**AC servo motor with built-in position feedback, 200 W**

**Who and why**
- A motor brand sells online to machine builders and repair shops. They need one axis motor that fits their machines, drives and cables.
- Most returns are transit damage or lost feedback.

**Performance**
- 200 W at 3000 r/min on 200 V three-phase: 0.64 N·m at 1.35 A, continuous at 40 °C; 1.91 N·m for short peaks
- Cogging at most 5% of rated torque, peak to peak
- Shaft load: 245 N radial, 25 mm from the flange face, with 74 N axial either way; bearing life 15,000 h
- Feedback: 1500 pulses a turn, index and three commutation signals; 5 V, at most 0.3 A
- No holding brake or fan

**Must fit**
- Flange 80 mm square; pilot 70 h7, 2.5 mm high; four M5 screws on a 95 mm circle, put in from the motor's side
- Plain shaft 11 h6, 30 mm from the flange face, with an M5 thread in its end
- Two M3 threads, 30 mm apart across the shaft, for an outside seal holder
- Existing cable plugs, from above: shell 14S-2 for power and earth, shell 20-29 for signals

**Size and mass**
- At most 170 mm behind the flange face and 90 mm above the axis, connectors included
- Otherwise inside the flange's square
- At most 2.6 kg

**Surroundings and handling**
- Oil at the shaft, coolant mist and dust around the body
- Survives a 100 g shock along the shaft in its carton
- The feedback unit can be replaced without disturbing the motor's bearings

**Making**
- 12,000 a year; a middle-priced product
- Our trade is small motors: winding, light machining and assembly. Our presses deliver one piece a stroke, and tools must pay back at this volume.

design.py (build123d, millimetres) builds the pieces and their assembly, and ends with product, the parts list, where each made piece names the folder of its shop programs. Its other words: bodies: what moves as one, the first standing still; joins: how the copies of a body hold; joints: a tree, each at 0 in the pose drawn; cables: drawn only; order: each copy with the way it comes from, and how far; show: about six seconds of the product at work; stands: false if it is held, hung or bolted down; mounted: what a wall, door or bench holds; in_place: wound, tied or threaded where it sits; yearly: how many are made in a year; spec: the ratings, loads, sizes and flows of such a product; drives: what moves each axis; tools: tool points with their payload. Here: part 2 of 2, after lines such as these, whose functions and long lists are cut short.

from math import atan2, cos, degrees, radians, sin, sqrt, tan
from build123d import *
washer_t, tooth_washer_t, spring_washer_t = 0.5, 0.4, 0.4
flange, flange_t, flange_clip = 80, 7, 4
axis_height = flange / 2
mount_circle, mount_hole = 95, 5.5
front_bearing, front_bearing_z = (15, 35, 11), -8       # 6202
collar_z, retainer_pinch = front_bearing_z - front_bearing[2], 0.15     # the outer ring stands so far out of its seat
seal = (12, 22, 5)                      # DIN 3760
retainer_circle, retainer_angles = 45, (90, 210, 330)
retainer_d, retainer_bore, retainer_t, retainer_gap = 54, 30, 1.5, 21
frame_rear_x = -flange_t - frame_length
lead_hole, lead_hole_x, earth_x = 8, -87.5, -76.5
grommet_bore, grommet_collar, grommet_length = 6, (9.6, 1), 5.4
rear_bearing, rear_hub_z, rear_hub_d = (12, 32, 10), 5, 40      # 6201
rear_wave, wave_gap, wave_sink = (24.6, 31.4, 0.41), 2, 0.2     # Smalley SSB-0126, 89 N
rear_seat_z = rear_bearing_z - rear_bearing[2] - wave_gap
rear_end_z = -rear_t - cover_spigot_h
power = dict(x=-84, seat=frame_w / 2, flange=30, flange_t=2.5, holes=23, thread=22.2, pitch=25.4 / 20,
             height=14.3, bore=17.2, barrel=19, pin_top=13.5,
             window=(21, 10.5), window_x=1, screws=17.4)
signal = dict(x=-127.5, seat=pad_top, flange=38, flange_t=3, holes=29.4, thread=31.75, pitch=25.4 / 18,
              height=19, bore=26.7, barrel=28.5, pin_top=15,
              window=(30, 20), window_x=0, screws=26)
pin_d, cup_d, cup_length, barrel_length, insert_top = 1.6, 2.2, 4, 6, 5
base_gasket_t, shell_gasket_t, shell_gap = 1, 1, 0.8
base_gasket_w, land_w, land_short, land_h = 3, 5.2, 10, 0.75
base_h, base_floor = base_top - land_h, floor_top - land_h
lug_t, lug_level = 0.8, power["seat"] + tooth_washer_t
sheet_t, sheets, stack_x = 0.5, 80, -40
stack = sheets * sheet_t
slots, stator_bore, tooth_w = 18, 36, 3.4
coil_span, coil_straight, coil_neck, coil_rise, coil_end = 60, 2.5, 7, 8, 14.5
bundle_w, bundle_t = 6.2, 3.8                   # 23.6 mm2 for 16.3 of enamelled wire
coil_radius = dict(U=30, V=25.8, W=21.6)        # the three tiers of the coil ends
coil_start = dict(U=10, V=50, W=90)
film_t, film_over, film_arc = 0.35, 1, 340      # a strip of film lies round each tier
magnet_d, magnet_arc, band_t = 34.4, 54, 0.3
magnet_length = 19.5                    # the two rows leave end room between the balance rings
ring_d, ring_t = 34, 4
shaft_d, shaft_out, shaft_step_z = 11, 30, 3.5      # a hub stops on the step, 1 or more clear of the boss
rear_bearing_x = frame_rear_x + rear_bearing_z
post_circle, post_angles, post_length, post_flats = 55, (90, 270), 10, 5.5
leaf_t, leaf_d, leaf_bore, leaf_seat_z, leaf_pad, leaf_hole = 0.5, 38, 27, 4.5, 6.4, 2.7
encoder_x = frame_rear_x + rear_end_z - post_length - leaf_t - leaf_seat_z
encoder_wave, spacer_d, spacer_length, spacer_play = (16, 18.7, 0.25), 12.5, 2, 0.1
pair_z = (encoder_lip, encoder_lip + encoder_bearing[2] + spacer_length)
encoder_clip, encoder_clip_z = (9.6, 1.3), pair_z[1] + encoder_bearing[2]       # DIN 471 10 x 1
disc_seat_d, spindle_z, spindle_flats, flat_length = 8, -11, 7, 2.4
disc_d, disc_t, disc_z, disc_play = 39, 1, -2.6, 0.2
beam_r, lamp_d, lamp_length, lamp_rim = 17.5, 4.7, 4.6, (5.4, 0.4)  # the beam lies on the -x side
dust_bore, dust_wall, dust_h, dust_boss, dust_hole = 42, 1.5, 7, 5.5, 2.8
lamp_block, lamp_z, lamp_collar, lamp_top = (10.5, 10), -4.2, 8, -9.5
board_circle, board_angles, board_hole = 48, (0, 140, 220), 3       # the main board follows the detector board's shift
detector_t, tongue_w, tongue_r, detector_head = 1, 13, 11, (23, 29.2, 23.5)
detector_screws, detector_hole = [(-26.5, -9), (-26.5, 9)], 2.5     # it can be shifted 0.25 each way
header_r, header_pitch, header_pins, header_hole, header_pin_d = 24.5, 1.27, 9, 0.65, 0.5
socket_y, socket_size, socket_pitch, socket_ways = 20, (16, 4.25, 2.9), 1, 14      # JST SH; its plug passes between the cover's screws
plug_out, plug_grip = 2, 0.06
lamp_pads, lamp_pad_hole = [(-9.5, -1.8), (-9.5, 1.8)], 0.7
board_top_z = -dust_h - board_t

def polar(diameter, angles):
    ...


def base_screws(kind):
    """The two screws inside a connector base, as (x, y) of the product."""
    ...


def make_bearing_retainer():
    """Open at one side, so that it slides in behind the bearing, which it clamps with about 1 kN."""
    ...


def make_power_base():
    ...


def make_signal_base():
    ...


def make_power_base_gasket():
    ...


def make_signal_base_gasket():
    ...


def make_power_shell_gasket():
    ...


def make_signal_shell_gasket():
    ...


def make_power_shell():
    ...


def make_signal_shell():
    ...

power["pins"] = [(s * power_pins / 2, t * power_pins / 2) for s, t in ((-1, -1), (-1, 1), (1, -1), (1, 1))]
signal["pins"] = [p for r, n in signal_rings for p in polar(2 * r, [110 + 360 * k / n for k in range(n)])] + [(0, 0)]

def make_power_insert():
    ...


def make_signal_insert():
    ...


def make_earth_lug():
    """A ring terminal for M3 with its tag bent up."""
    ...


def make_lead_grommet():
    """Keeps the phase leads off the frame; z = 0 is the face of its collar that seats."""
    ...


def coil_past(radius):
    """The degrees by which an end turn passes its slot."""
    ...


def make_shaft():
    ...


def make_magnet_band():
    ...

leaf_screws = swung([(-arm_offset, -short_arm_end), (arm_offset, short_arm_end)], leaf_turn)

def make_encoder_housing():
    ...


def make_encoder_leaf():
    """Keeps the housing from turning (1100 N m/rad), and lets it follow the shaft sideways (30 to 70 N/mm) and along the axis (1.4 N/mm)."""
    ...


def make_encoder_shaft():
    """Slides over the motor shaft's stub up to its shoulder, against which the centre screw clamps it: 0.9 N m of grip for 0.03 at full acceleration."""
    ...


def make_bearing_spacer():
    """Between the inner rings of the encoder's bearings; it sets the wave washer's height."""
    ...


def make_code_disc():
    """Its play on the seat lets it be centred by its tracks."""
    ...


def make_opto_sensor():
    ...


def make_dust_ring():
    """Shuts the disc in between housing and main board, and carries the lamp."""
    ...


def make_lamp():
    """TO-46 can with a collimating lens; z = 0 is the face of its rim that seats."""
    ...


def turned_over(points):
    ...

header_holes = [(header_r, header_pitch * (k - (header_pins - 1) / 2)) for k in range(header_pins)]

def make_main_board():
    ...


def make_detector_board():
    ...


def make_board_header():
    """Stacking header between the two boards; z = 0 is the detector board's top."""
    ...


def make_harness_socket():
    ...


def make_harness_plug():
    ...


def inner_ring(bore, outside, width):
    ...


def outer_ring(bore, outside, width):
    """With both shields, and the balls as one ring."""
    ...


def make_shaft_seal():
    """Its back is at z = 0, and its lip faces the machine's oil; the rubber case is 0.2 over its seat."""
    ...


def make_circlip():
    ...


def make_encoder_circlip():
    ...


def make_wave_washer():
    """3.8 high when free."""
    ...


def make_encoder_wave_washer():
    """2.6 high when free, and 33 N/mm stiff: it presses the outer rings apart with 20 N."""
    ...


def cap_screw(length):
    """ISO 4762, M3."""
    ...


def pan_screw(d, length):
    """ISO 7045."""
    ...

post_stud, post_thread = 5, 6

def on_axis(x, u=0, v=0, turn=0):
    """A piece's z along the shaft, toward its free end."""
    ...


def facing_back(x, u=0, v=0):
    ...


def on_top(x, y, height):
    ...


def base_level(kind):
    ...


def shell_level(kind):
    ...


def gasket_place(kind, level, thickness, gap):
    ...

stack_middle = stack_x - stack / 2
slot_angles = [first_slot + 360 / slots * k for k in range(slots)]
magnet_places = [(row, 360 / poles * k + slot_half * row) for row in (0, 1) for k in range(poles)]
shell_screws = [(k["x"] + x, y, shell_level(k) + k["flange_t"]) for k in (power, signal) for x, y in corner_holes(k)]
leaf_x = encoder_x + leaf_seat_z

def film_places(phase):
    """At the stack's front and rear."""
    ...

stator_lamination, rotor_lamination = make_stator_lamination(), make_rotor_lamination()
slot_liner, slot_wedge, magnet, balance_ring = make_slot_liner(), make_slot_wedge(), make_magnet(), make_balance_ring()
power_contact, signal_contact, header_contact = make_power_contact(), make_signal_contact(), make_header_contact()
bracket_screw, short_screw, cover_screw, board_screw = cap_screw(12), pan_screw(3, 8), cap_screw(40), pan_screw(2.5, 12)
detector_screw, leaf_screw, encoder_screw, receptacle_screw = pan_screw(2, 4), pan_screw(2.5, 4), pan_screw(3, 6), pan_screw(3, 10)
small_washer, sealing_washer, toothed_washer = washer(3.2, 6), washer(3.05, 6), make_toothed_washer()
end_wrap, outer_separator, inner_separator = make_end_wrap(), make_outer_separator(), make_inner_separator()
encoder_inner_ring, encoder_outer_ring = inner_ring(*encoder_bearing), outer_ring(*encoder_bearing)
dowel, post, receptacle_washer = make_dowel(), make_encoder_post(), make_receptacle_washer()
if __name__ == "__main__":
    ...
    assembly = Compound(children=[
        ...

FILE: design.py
        *[place * end_wrap for place in film_places("U")],  # End wrap
        *[place * outer_separator for place in film_places("V")],  # Outer separator
        *[place * inner_separator for place in film_places("W")],  # Inner separator
        on_axis(0) * make_shaft(),  # Shaft-1
        *[on_axis(x) * balance_ring for x in (stack_x, stack_x - stack - ring_t)],  # Balance ring
        *[on_axis(stack_x - sheet_t * (k + 1)) * rotor_lamination for k in range(sheets)],  # Rotor lamination
        *[on_axis(stack_middle - row * magnet_length, turn=a) * magnet for row, a in magnet_places],  # Magnet
        on_axis(stack_x - stack) * make_magnet_band(),  # Magnet band-1
        on_axis(collar_z) * inner_ring(*front_bearing),  # Front bearing inner ring-1
        on_axis(collar_z) * outer_ring(*front_bearing),  # Front bearing outer ring-1
        facing_back(rear_bearing_x) * inner_ring(*rear_bearing),  # Rear bearing inner ring-1
        facing_back(rear_bearing_x) * outer_ring(*rear_bearing),  # Rear bearing outer ring-1
        on_axis(front_bearing_z) * make_circlip(),  # Circlip-1
        on_axis(-seal[2]) * make_shaft_seal(),  # Shaft seal-1
        on_axis(frame_rear_x + rear_seat_z + wave_gap / 2) * make_wave_washer(),  # Wave washer-1
        on_axis(collar_z - retainer_t) * make_bearing_retainer(),  # Bearing retainer-1
        *[facing_back(collar_z - retainer_t, u, v) * short_screw for u, v in polar(retainer_circle, retainer_angles)],  # Retainer screw
        on_top(lead_hole_x, 0, power["seat"]) * make_lead_grommet(),  # Lead grommet-1
        on_top(earth_x, 0, power["seat"]) * toothed_washer,  # Toothed washer-1
        on_top(earth_x, 0, lug_level) * make_earth_lug(),  # Earth lug-1
        on_top(earth_x, 0, lug_level + lug_t) * pan_screw(3, 5),  # Earth screw-1
        gasket_place(power, power["seat"], base_gasket_t, land_h) * make_power_base_gasket(),  # Power base gasket-1
        on_top(power["x"], 0, base_level(power)) * make_power_base(),  # Power base-1
        gasket_place(power, base_level(power) + base_h, shell_gasket_t, shell_gap) * make_power_shell_gasket(),  # Power receptacle gasket-1
        on_top(power["x"], 0, shell_level(power)) * make_power_shell(),  # Power receptacle-1
        on_top(power["x"], 0, shell_level(power)) * make_power_insert(),  # Power insert-1
        *[on_top(power["x"] + x, y, shell_level(power)) * power_contact for x, y in power["pins"]],  # Power contact
        gasket_place(signal, signal["seat"], base_gasket_t, land_h) * make_signal_base_gasket(),  # Signal base gasket-1
        on_top(signal["x"], 0, base_level(signal)) * make_signal_base(),  # Signal base-1
        gasket_place(signal, base_level(signal) + base_h, shell_gasket_t, shell_gap) * make_signal_shell_gasket(),  # Signal receptacle gasket-1
        on_top(signal["x"], 0, shell_level(signal)) * make_signal_shell(),  # Signal receptacle-1
        on_top(signal["x"], 0, shell_level(signal)) * make_signal_insert(),  # Signal insert-1
        *[on_top(signal["x"] + x, y, shell_level(signal)) * signal_contact for x, y in signal["pins"]],  # Signal contact
        *[on_top(x, y, base_level(power) + base_floor) * toothed_washer for x, y in base_screws(power)],  # Toothed washer
        *[on_top(x, y, base_level(power) + base_floor + tooth_washer_t) * short_screw for x, y in base_screws(power)],  # Base screw
        *[on_top(x, y, base_level(signal) + base_floor) * short_screw for x, y in base_screws(signal)],  # Base screw
        *[on_top(x, y, z) * receptacle_washer for x, y, z in shell_screws],  # Receptacle washer
        *[on_top(x, y, z + spring_washer_t) * receptacle_screw for x, y, z in shell_screws],  # Receptacle screw
        *[facing_back(frame_rear_x + rear_end_z, u, v) * post for u, v in polar(post_circle, post_angles)],  # Encoder post
        on_axis(encoder_x) * make_encoder_housing(),  # Encoder housing-1
        on_axis(leaf_x) * make_encoder_leaf(),  # Encoder leaf spring-1
        *[on_axis(leaf_x + leaf_t, u, v) * leaf_screw for u, v in leaf_screws],  # Leaf screw
        *[facing_back(leaf_x, u, v) * small_washer for u, v in polar(post_circle, post_angles)],  # Encoder washer
        *[facing_back(leaf_x - washer_t, u, v) * encoder_screw for u, v in polar(post_circle, post_angles)],  # Encoder screw
        *[on_axis(encoder_x + z) * encoder_inner_ring for z in pair_z],  # Encoder bearing inner ring
        *[on_axis(encoder_x + z) * encoder_outer_ring for z in pair_z],  # Encoder bearing outer ring
        on_axis(encoder_x + pair_z[1] - spacer_length) * make_bearing_spacer(),  # Bearing spacer-1
        on_axis(encoder_x + pair_z[1] - spacer_length / 2) * make_encoder_wave_washer(),  # Encoder wave washer-1
        on_axis(encoder_x + encoder_clip_z) * make_encoder_circlip(),  # Encoder circlip-1
        on_axis(encoder_x) * make_encoder_shaft(),  # Encoder shaft-1
        on_axis(encoder_x + disc_z - disc_t) * make_code_disc(),  # Code disc-1
        facing_back(encoder_x + spindle_z) * cap_screw(25),  # Centre screw-1
        facing_back(encoder_x) * make_detector_board(),  # Detector board-1
        *[facing_back(encoder_x - detector_t, u, v) * detector_screw for u, v in detector_screws],  # Detector screw
        facing_back(encoder_x - detector_t) * make_board_header(),  # Board header-1
        *[facing_back(encoder_x, u, v) * header_contact for u, v in turned_over(header_holes)],  # Header contact
        facing_back(encoder_x - detector_t, -beam_r) * make_opto_sensor(),  # Opto sensor-1
        on_axis(encoder_x) * make_dust_ring(),  # Dust ring-1
        on_axis(encoder_x + lamp_top, -beam_r) * make_lamp(),  # Lamp-1
        facing_back(encoder_x - dust_h) * make_main_board(),  # Main board-1
        *[facing_back(encoder_x + board_top_z, u, v) * board_screw for u, v in polar(board_circle, board_angles)],  # Board screw
        facing_back(encoder_x + board_top_z, 0, socket_y) * make_harness_socket(),  # Harness socket-1
        facing_back(encoder_x + board_top_z, 0, socket_y) * make_harness_plug(),  # Harness plug-1
    ])


# ---------------------------------------------------------------- wiring

def point(x, y, height):
    return [round(x, 2), round(y, 2), round(axis_height + height, 2)]


def round_axis(x, radius, angle, way=1):
    """A point of a wire that runs round the axis, and its direction."""
    (u, v), = polar(2 * radius, [angle])
    return point(x, u, v), [0, -way * v / radius, way * u / radius]


def wire(d, finish, *points):
    return {"d": d, "finish": finish, "through": [["housing", list(at), list(way)] for at, way in points]}


def cup(kind, number):
    x, y = kind["pins"][number]
    return point(kind["x"] + x, y, shell_level(kind) - barrel_length - cup_length), UP


UP, DOWN, FRONT, REAR = [0, 0, 1], [0, 0, -1], [1, 0, 0], [-1, 0, 0]
stack_rear_x = stack_x - stack
turn_x, star_x = stack_rear_x - coil_rise - 2, stack_rear_x - coil_end - film_over - 1


def through_grommet(x, y):
    return [(point(lead_hole_x + x, y, power["seat"] + z), UP) for z in (0.8 - grommet_length, grommet_collar[1] - 0.5)]


# These four are cut 25 longer, so that the receptacle lifts clear for soldering; the fold in the base is left out
power_leads = [
    wire(1.5, "red plastic", round_axis(turn_x, coil_radius["U"], coil_start["U"] + coil_span + coil_past(coil_radius["U"])),
         *through_grommet(-1, 1.6), cup(power, 1)),
    wire(1.5, "white plastic", (point(turn_x + 0.5, -1.8, coil_radius["V"] + bundle_t / 2), UP), *through_grommet(-1.2, -1.4), cup(power, 0)),
    wire(1.5, "blue plastic", (point(lead_hole_x + 2.2, 0, 25.7), UP), *through_grommet(1.8, -0.4), cup(power, 2)),
    wire(1.5, "green plastic", (point(earth_x - 5, 0.6, lug_level + 3), UP), cup(power, 3))]

# The links between the coils, and to the star point, are sleeved and laced to the coil ends; drawn bare
coil_links = [wire(0.8, "copper", *(round_axis(turn_x, coil_radius[phase], coil_start[phase] - 120 * k - a, -1)
                                    for a in (coil_past(coil_radius[phase]), 30, 60 - coil_past(coil_radius[phase]))))
              for phase in "UVW" for k in range(2)]

star_angle = coil_start["V"] + 120 + 10
star_links = [wire(0.8, "copper", round_axis(star_x + film_over + 0.9, coil_radius[phase], star_angle - 40 * way, way),
                   round_axis(star_x, coil_radius[phase], star_angle - 28 * way, way),
                   round_axis(star_x, coil_radius["V"], star_angle - 12 * way, way),
                   round_axis(star_x + film_over + 0.9, coil_radius["V"], star_angle, way))
              for phase, way in (("U", 1), ("W", -1))]


fold_x, fold_low, fold_r = (-118, -138.8), 32, 2.5


def harness_wire(way, pin, colour):
    """It is 65 long or more, so that the receptacle stands 35 clear of its base for plugging in, and folds twice as that goes down."""
    x, y = encoder_x + board_top_z - socket_size[2] / 2, socket_pitch * (way - (socket_ways - 1) / 2)
    (cup_x, cup_y, _), _ = end = cup(signal, pin)
    front, rear = fold_x
    low, middle, high = (fold_low + 2 * fold_r * k for k in range(3))
    return wire(0.8, colour + " plastic",
                (point(x, y, socket_y + socket_size[1] / 2 + plug_out), UP), (point(x, y, low - fold_r), UP),
                (point(x + fold_r, y, low), FRONT), (point(front, y, low), FRONT), (point(front + fold_r, y, low + fold_r), UP),
                (point(front, y, middle), REAR), (point(rear, y, middle), REAR), (point(rear - fold_r, y, middle + fold_r), UP),
                *([(point(rear, y, high), FRONT)] if cup_x > rear + 2 * fold_r else []), (point(cup_x - fold_r, cup_y, high), FRONT), end)


wired_pins = sorted(range(socket_ways), key=lambda k: signal["pins"][k][1])
colours = ["red", "black", *(c for pair in ("blue", "yellow", "brown", "purple", "grey", "orange") for c in (pair, "white"))]
harness = [harness_wire(way, pin, colour) for way, (pin, colour) in enumerate(zip(wired_pins, colours))]

lamp_x = encoder_x + lamp_top - lamp_rim[1] - 1
lamp_leads = [wire(0.6, colour, (point(lamp_x, -beam_r, 1.27 * v / abs(v)), REAR),
                   (point(lamp_x - 3.6, (u - beam_r) / 2, 0.85 * v), [0, 1, 0]), (point(lamp_x, u, v), FRONT),
                   (point(encoder_x + board_top_z, u, v), FRONT))
              for (u, v), colour in zip(lamp_pads, ("red plastic", "white plastic"))]


# ---------------------------------------------------------------- product

def copies(name, count, first=1):
    return [f"{name}-{k}" for k in range(first, first + count)]


def made(folder, material, finish, **more):
    return {"folder": folder, "material": material, "finish": finish, **more}


def bought(name, material, finish, grams, **more):
    return {"bought": name, "material": material, "finish": finish, "grams": grams, **more}


def put(names, way, travel):
    return {"put": [names] if isinstance(names, str) else names, "from": way, "travel": travel}


def radial(angle):
    return [0, cos(radians(angle)), sin(radians(angle))]


def bearing_rings(name, copy=1):
    return [f"{name} bearing inner ring-{copy}", f"{name} bearing outer ring-{copy}"]


def receptacle(side, kind):
    return [f"{side} receptacle-1", f"{side} insert-1", *copies(f"{side} contact", len(kind["pins"]))]


stator_sheets, rotor_sheets = copies("Stator lamination", sheets), copies("Rotor lamination", sheets)
coils = {phase: copies(f"Coil {phase}", 3) for phase in "UVW"}
films = dict(U="End wrap", V="Outer separator", W="Inner separator")
magnets, header_contacts = copies("Magnet", len(magnet_places)), copies("Header contact", header_pins)
die_cast, black, olive = "aluminium A380", "#141416 paint", "#55584a paint"
sheet_steel, leaf_steel = "electrical steel M400-50A", "stainless spring steel 301"
magnet_wire = "enamelled copper magnet wire 0.5 mm, class F, 70 turns, 200 V 1.35 A stator winding"
power_name = "MS3102A14S-2P receptacle, 4 pins, 200 V 13 A"
signal_name = "MS3102A20-29P receptacle, 17 pins, 500 V 13 A"
header_name = "stacking pin header 1 x 9, pitch 1.27, 1 A"
male_stud = {"male": True, "d": 3, "pitch": 0.5, "from": [0, 0, 0], "to": [0, 0, -post_stud]}
female_top = {"male": False, "d": 3, "pitch": 0.5, "from": [0, 0, post_length], "to": [0, 0, post_length - post_thread]}

product = {
    "name": "AC servo motor 200 W",
    "yearly": 12000,
    "pieces": {
        "Frame": made("frame", "aluminium 6063-T6", black),
        "Front bracket": made("front_bracket", die_cast, black),    # its flange face and pilot are masked, and stay bright
        "Rear bracket": made("rear_bracket", die_cast, black),
        "Encoder cover": made("encoder_cover", die_cast, black),
        "Power base": made("power_base", die_cast, black),
        "Signal base": made("signal_base", die_cast, black),
        "Power base gasket": made("power_base_gasket", "rubber NBR", "black rubber"),
        "Signal base gasket": made("signal_base_gasket", "rubber NBR", "black rubber"),
        "Rating plate": made("rating_plate", "PET", "white plastic"),
        "Bearing retainer": made("bearing_retainer", leaf_steel, "stainless steel"),
        "Stator lamination": made("stator_lamination", sheet_steel, "steel"),
        "Slot liner": made("slot_liner", "PET", "#eee8d5 plastic", flexible=True),
        "Slot wedge": made("slot_wedge", "PET", "#eee8d5 plastic", flexible=True),
        "End wrap": made("end_wrap", "PET", "#eee8d5 plastic", flexible=True),
        "Outer separator": made("outer_separator", "PET", "#eee8d5 plastic", flexible=True),
        "Inner separator": made("inner_separator", "PET", "#eee8d5 plastic", flexible=True),
        "Shaft": made("shaft", "steel C45", "steel"),
        "Rotor lamination": made("rotor_lamination", sheet_steel, "steel"),
        "Balance ring": made("balance_ring", "brass C360", "brass"),
        "Encoder housing": made("encoder_housing", die_cast, "aluminium"),
        "Encoder leaf spring": made("encoder_leaf", leaf_steel, "stainless steel", flexible=True),
        "Encoder shaft": made("encoder_shaft", "stainless steel 303", "stainless steel"),
        "Bearing spacer": made("bearing_spacer", "stainless steel 303", "stainless steel"),
        "Dust ring": made("dust_ring", "PBT-GF30", "black plastic"),
        "Main board": made("main_board", "FR4", "green plastic"),
        "Detector board": made("detector_board", "FR4", "green plastic"),
        **{f"Coil {phase}": bought(magnet_wire, "copper", "copper", 22) for phase in "UVW"},
        "Magnet": bought("SmCo arc magnet 34.4 x 29 x 19.5, 54 degrees, Sm2Co17 grade 26, Br 1.05 T, magnetised parallel", "steel", "#6d7075 paint", 6.55),
        "Magnet band": bought("glass tape 0.08 x 20 with epoxy, wound", "fabric", "#c8b26a plastic", 2.4),
        "Front bearing inner ring": {"bought": "BEARING 6202"},
        "Front bearing outer ring": {"bought": "BEARING 6202"},
        "Rear bearing inner ring": {"bought": "BEARING 6201"},
        "Rear bearing outer ring": {"bought": "BEARING 6201"},
        "Encoder bearing inner ring": {"bought": "BEARING 6800"},
        "Encoder bearing outer ring": {"bought": "BEARING 6800"},
        "Circlip": bought("circlip DIN 471 15 x 1", "spring steel", "blackened steel", 0.7, flexible=True),
        "Wave washer": bought("wave spring washer Smalley SSB-0126 for a 6201 bearing, 89 N", "spring steel", "blackened steel", 1, flexible=True),
        "Encoder circlip": bought("circlip DIN 471 10 x 1", "spring steel", "blackened steel", 0.35, flexible=True),
        "Encoder wave washer": bought("wave spring washer 16 x 18.7 x 0.25 for a 6800 bearing, 20 N", "spring steel", "blackened steel", 0.15, flexible=True),
        "Shaft seal": bought("shaft lip seal DIN 3760 A 12 x 22 x 5, NBR", "rubber NBR", "black rubber", 2.5),
        "Cover O-ring": {"bought": "ORING 64x1.5", "material": "rubber NBR"},
        "Power receptacle": bought(power_name, "aluminium", olive, 10),
        "Power insert": bought(power_name, "bakelite", "#2a2622 plastic", 4),
        "Power contact": bought(power_name, "brass", "silver", 0.45),
        "Signal receptacle": bought(signal_name, "aluminium", olive, 18),
        "Signal insert": bought(signal_name, "bakelite", "#2a2622 plastic", 9),
        "Signal contact": bought(signal_name, "brass", "silver", 0.48),
        "Power receptacle gasket": bought("flange gasket 10-40450-14 for shell 14S, NBR 1 mm", "rubber NBR", "black rubber", 0.7),
        "Signal receptacle gasket": bought("flange gasket 10-40450-20 for shell 20, NBR 1 mm", "rubber NBR", "black rubber", 0.9),
        "Lead grommet": bought("sleeve grommet 6 x 8, NBR", "rubber NBR", "black rubber", 0.2),
        "Earth lug": bought("earth ring terminal M3, tinned copper", "copper", "tin", 0.4),
        "Code disc": bought("chrome-on-glass code disc 39 x 8.2 x 1, 1500 lines, index and 6-pole commutation tracks", "glass", "clear", 2.9),
        "Opto sensor": bought("phased-array optical encoder chip, iC-PT type, optoQFN32 5 x 5, 5 V, matched to the code disc", "bakelite", "black plastic", 0.06),
        "Lamp": bought("infrared emitter TO-46 with collimating lens, 850 nm, 1.5 V 30 mA", "steel", "brass", 0.3),
        "Board header": bought(header_name, "PA6", "black plastic", 0.15),
        "Header contact": bought(header_name, "brass", "tin", 0.015),
        "Harness socket": bought("JST SM14B-SRSS-TB socket, 14 ways, 1 A", "PA6", "#efe9d8 plastic", 0.3),
        "Harness plug": bought("JST SHR-14V-S keyed plug, 14 ways, 1 A", "PA6", "white plastic", 0.2),
        "Encoder post": bought("hexagon spacer M3 x 10, male and female", "brass", "nickel", 2.1, threads=[male_stud, female_top]),
        "Dowel": {"bought": "ISO2338 3x8"},
        "Bracket screw": {"bought": "ISO4762 M3x12", "finish": "blackened steel"},
        "Cover screw": {"bought": "ISO4762 M3x40", "finish": "blackened steel"},
        "Sealing washer": bought("sealing washer M3, 6 x 0.5, black nylon", "PA6", "black plastic", 0.01),
        "Toothed washer": bought("toothed lock washer DIN 6797 A 3.2 for the earth path", "spring steel", "zinc steel", 0.05),
        "Retainer screw": {"bought": "ISO7045 M3x8"},
        "Base screw": {"bought": "ISO7045 M3x8"},
        "Earth screw": {"bought": "ISO7045 M3x5"},
        "Receptacle screw": {"bought": "ISO7045 M3x10", "material": "steel", "finish": "brass"},    # yellow zinc
        "Receptacle washer": bought("curved lock washer DIN 137 A 3.2, yellow zinc", "spring steel", "brass", 0.06),
        "Encoder screw": {"bought": "ISO7045 M3x6"},
        "Leaf screw": {"bought": "ISO7045 M2.5x4"},
        "Encoder washer": bought("small washer ISO 7092 M3", "steel", "zinc steel", 0.08),
        "Board screw": {"bought": "ISO7045 M2.5x12"},
        "Detector screw": {"bought": "ISO7045 M2x4"},
        "Centre screw": {"bought": "ISO4762 M3x25", "finish": "blackened steel"},
    },
    "bodies": {
        "housing": ["Frame-1"],
        "rotor": ["Shaft-1", *rotor_sheets, *copies("Balance ring", 2), *magnets, "Magnet band-1", "Circlip-1",
                  "Front bearing inner ring-1", "Rear bearing inner ring-1", *copies("Encoder bearing inner ring", 2),
                  "Bearing spacer-1", "Encoder circlip-1", "Centre screw-1", "Encoder shaft-1", "Code disc-1"],
    },
    "joins": [
        # All screws but those on lock washers go in with thread lock, and the frame's two joints with liquid gasket,
        # which are no joins here
        # The stack is laser-welded along its notches, and bonded into the frame with heat-conducting epoxy, cured hot
        *[[a, b, "weld"] for a, b in zip(stator_sheets, stator_sheets[1:])],
        *[[sheet, "Frame-1", "glue"] for sheet in stator_sheets],
        # The impregnating varnish bonds films, wedges and coils to each other and to every sheet; one sheet is named
        *[[liner, stator_sheets[sheets // 2], "glue"] for liner in copies("Slot liner", slots)],
        *[[name, f"{part}-{slot_angles.index((coil_start[phase] + 120 * k + side) % 360) + 1}", "glue"]
          for phase in "UVW" for k, name in enumerate(coils[phase]) for side in (0, coil_span) for part in ("Slot liner", "Slot wedge")],
        *[[film, name, "glue"] for phase in "UVW" for film in copies(films[phase], 2) for name in coils[phase]],
        *[[name, "Shaft-1", "press"] for name in (*rotor_sheets, *copies("Balance ring", 2))],
        # A fixture spaces the magnets. Each is bonded to thirty-nine sheets, of which the middle one is named
        *[[name, rotor_sheets[sheets // 4 + row * round(magnet_length / sheet_t)], "glue"] for name, (row, _) in zip(magnets, magnet_places)],
        *[["Magnet band-1", name, "glue"] for name in magnets],
        ["Front bearing inner ring-1", "Shaft-1", "press"], ["Rear bearing inner ring-1", "Shaft-1", "press"],
        ["Circlip-1", "Shaft-1", "snap"], ["Shaft seal-1", "Front bracket-1", "press"],
        ["Dowel-1", "Frame-1", "press"], ["Dowel-2", "Frame-1", "press"], ["Rating plate-1", "Frame-1", "glue"],
        # The encoder's outer rings are bonded while their wave washer holds them apart
        *[[name, "Encoder housing-1", "glue"] for name in copies("Encoder bearing outer ring", 2)],
        *[[name, "Encoder shaft-1", "press"] for name in copies("Encoder bearing inner ring", 2)],
        ["Encoder circlip-1", "Encoder shaft-1", "snap"], ["Code disc-1", "Encoder shaft-1", "glue"],
        ["Opto sensor-1", "Detector board-1", "solder"], ["Lamp-1", "Dust ring-1", "glue"],
        *[[name, board, "solder"] for name in header_contacts for board in ("Detector board-1", "Main board-1")],
        *[[name, "Board header-1", "press"] for name in header_contacts],
        # A receptacle comes as a unit: a ring holds its insert, and the insert its contacts
        *[[f"{side} insert-1", name, "glue"] for side, kind in (("Power", power), ("Signal", signal))
          for name in receptacle(side, kind) if "insert" not in name],
        ["Lead grommet-1", "Frame-1", "press"],
        ["Harness socket-1", "Main board-1", "solder"], ["Harness plug-1", "Harness socket-1", "press"],
    ],
    "joints": [{"name": "shaft", "type": "hinge", "on": "housing", "moves": "rotor", "at": point(0, 0, 0), "axis": FRONT}],
    # 0.47 N m/A x 1.35 A; three times that for a moment; 3000 r/min
    "drives": [{"joint": "shaft", "by": ["Coil U-1", "Magnet-1"], "rated": 0.64, "peak": 1.91, "speed": 3000 * 6, "brake": False}],
    "tools": [{"on": "Shaft-1", "at": point(shaft_out - 5, 0, 0), "payload_kg": 25}],
    # Supply, all from the drive's cabinet, where the contactor, the overload trip and the stop button are:
    #   200 V three-phase, 1.35 A rated and 4.1 A peak: power receptacle A, B, C, by 0.5 mm2 leads to coils U, V, W, in star
    #   earth: power receptacle D, by a 0.5 mm2 lead to the earth lug on the frame; the bases' lands seat on bare metal
    #   5 V, 0.3 A: signal receptacle, by two wires of the harness to the main board; by the board header to the opto sensor
    #   lamp, 30 mA at most: the opto sensor, which holds the light steady; board header, main board, two leads
    #   A, B, index, U, V, W: opto sensor (push-pull cells, comparators with hysteresis, index gated by A and B), board header,
    #     line drivers, six pairs of the harness, signal receptacle
    # There is no brake, fan or temperature sensor.
    "cables": [*power_leads, *coil_links, *star_links, *harness, *lamp_leads],
    "order": [
        {"put": ["Frame-1"]},
        {"group": "stator", "steps": [
            {"put": stator_sheets[:1]}, *[put(sheet, REAR, 10) for sheet in stator_sheets[1:]],
            put(copies("Slot liner", slots), REAR, 50),
            # The coils are wound on a former, and an inserter draws them in through the slots' mouths together with their wedges
            put(copies("Slot wedge", slots), REAR, 50),
            {"put": coils["U"], "in_place": "wound"}, put("Outer separator-1", FRONT, 12), put("Outer separator-2", REAR, 12),
            {"put": coils["V"], "in_place": "wound"}, put("Inner separator-1", FRONT, 12), put("Inner separator-2", REAR, 12),
            {"put": coils["W"], "in_place": "wound"}, put("End wrap-1", FRONT, 16), put("End wrap-2", REAR, 16)]},
        put("@stator", REAR, 85), put("Lead grommet-1", UP, 12),
        put("Dowel-1", FRONT, 12), put("Dowel-2", REAR, 12),
        {"group": "rear end", "steps": [{"put": ["Rear bracket-1"]}, put("Wave washer-1", FRONT, 20), put("Cover O-ring-1", REAR, 12)]},
        put("@rear end", REAR, 20), put(copies("Bracket screw", 4, 5), REAR, 20),
        {"group": "rotor", "steps": [
            {"put": ["Shaft-1"]}, put("Balance ring-1", REAR, 90),
            # The sheets are stacked on pins through their six holes, clamped, and pressed on as one pack
            {"group": "core", "steps": [{"put": rotor_sheets[:1]}, *[put(sheet, REAR, 10) for sheet in rotor_sheets[1:]]]},
            put("@core", REAR, 85), put("Balance ring-2", REAR, 45),
            *[put(name, radial(angle + magnet_arc / 2), 10) for name, (_, angle) in zip(magnets, magnet_places)],
            {"put": ["Magnet band-1"], "in_place": "wound"},
            put(bearing_rings("Rear"), REAR, 30), put(bearing_rings("Front"), FRONT, 55), put("Circlip-1", FRONT, 42)]},
        {"group": "front end", "steps": [
            {"put": ["Front bracket-1"]}, put("Shaft seal-1", REAR, 25), put("@rotor", REAR, 55),
            put("Bearing retainer-1", UP, 60), put(copies("Retainer screw", 3), REAR, 14)]},
        put("@front end", FRONT, 125), put(copies("Bracket screw", 4), FRONT, 20),
        put("Toothed washer-1", UP, 10), put("Earth lug-1", UP, 10), put("Earth screw-1", UP, 10),
        put("Power base gasket-1", UP, 10), put("Power base-1", UP, 15),
        put(copies("Toothed washer", 2, 2), UP, 25), put(copies("Base screw", 2), UP, 30),
        put("Power receptacle gasket-1", UP, 10), put(receptacle("Power", power), UP, 20),
        put(copies("Receptacle washer", 4), UP, 20), put(copies("Receptacle screw", 4), UP, 25),
        put(copies("Encoder post", 2), REAR, 15),
        {"group": "encoder", "steps": [
            {"group": "spindle", "steps": [
                {"put": ["Encoder shaft-1"]}, put(bearing_rings("Encoder"), FRONT, 16), put("Bearing spacer-1", FRONT, 12),
                put("Encoder wave washer-1", FRONT, 12), put(bearing_rings("Encoder", 2), FRONT, 10), put("Encoder circlip-1", FRONT, 5)]},
            {"put": ["Encoder housing-1"]}, put("@spindle", FRONT, 30),
            put("Encoder leaf spring-1", FRONT, 14), put(copies("Leaf screw", 2), FRONT, 14),
            {"group": "detector", "steps": [
                {"put": ["Detector board-1"]}, put("Opto sensor-1", REAR, 5), put(["Board header-1", *header_contacts], REAR, 10)]},
            put("@detector", REAR, 12),
            # The disc is turned under a microscope and tapped true to 0.005, and then its glue is cured by light
            put("Code disc-1", REAR, 12),
            # Under a test lamp, the board is shifted until A and B are a quarter of a line apart; its screws lie outside the disc
            put(copies("Detector screw", 2), REAR, 14),
            {"group": "light", "steps": [{"put": ["Dust ring-1"]}, put("Lamp-1", REAR, 10)]},
            put("@light", REAR, 15),
            {"group": "board", "steps": [{"put": ["Main board-1"]}, put("Harness socket-1", REAR, 8)]},
            put("@board", REAR, 12), put(copies("Board screw", 3), REAR, 20)]},
        put("@encoder", REAR, 20), put(copies("Encoder washer", 2), REAR, 18), put(copies("Encoder screw", 2), REAR, 25),
        # Direct current from U to V holds the rotor. A tube key turns the encoder's shaft on the round stub, through any angle,
        # until channel U switches, and the centre screw is tightened through the key. The leaf spring's slots trim the rest
        put("Centre screw-1", REAR, 30),
        put("Encoder cover-1", REAR, 50), put(copies("Sealing washer", 4), REAR, 10), put(copies("Cover screw", 4), REAR, 45),
        put("Signal base gasket-1", UP, 10), put("Signal base-1", UP, 45), put(copies("Base screw", 2, 3), UP, 30),
        # The harness is soldered to its receptacle on the bench. Its plug goes straight down through gasket, base and window
        put("Signal receptacle gasket-1", UP, 25), put("Harness plug-1", UP, 40), put(receptacle("Signal", signal), UP, 35),
        put(copies("Receptacle washer", 4, 5), UP, 25), put(copies("Receptacle screw", 4, 5), UP, 30),
        put("Rating plate-1", UP, 10),
    ],
    "show": [{"move": {"shaft": 90}, "seconds": 0.7}, {"move": {"shaft": 270}, "seconds": 0.8},
             {"move": {"shaft": -180}, "seconds": 1.5}, {"move": {"shaft": 1440}, "seconds": 3, "steady": True}],
    "stands": False,
    "mounted": ["Front bracket-1"],
    "spec": {
        "grams": 2300,
        "size": [181.5, flange, 117], "volts": 200, "watts": 200,
        "loads": [{"on": "Shaft-1", "newtons": 245, "way": DOWN, "at": point(shaft_out - 5, 0, 0)},
                  {"on": "Shaft-1", "newtons": 74, "way": REAR, "at": point(shaft_out, 0, 0)},
                  {"joint": "shaft", "newton_metres": 1.91}],
        "mates": [["Front bracket-1", f"PCD {mount_circle}"], ["Shaft-1", "M5"]],
    },
}
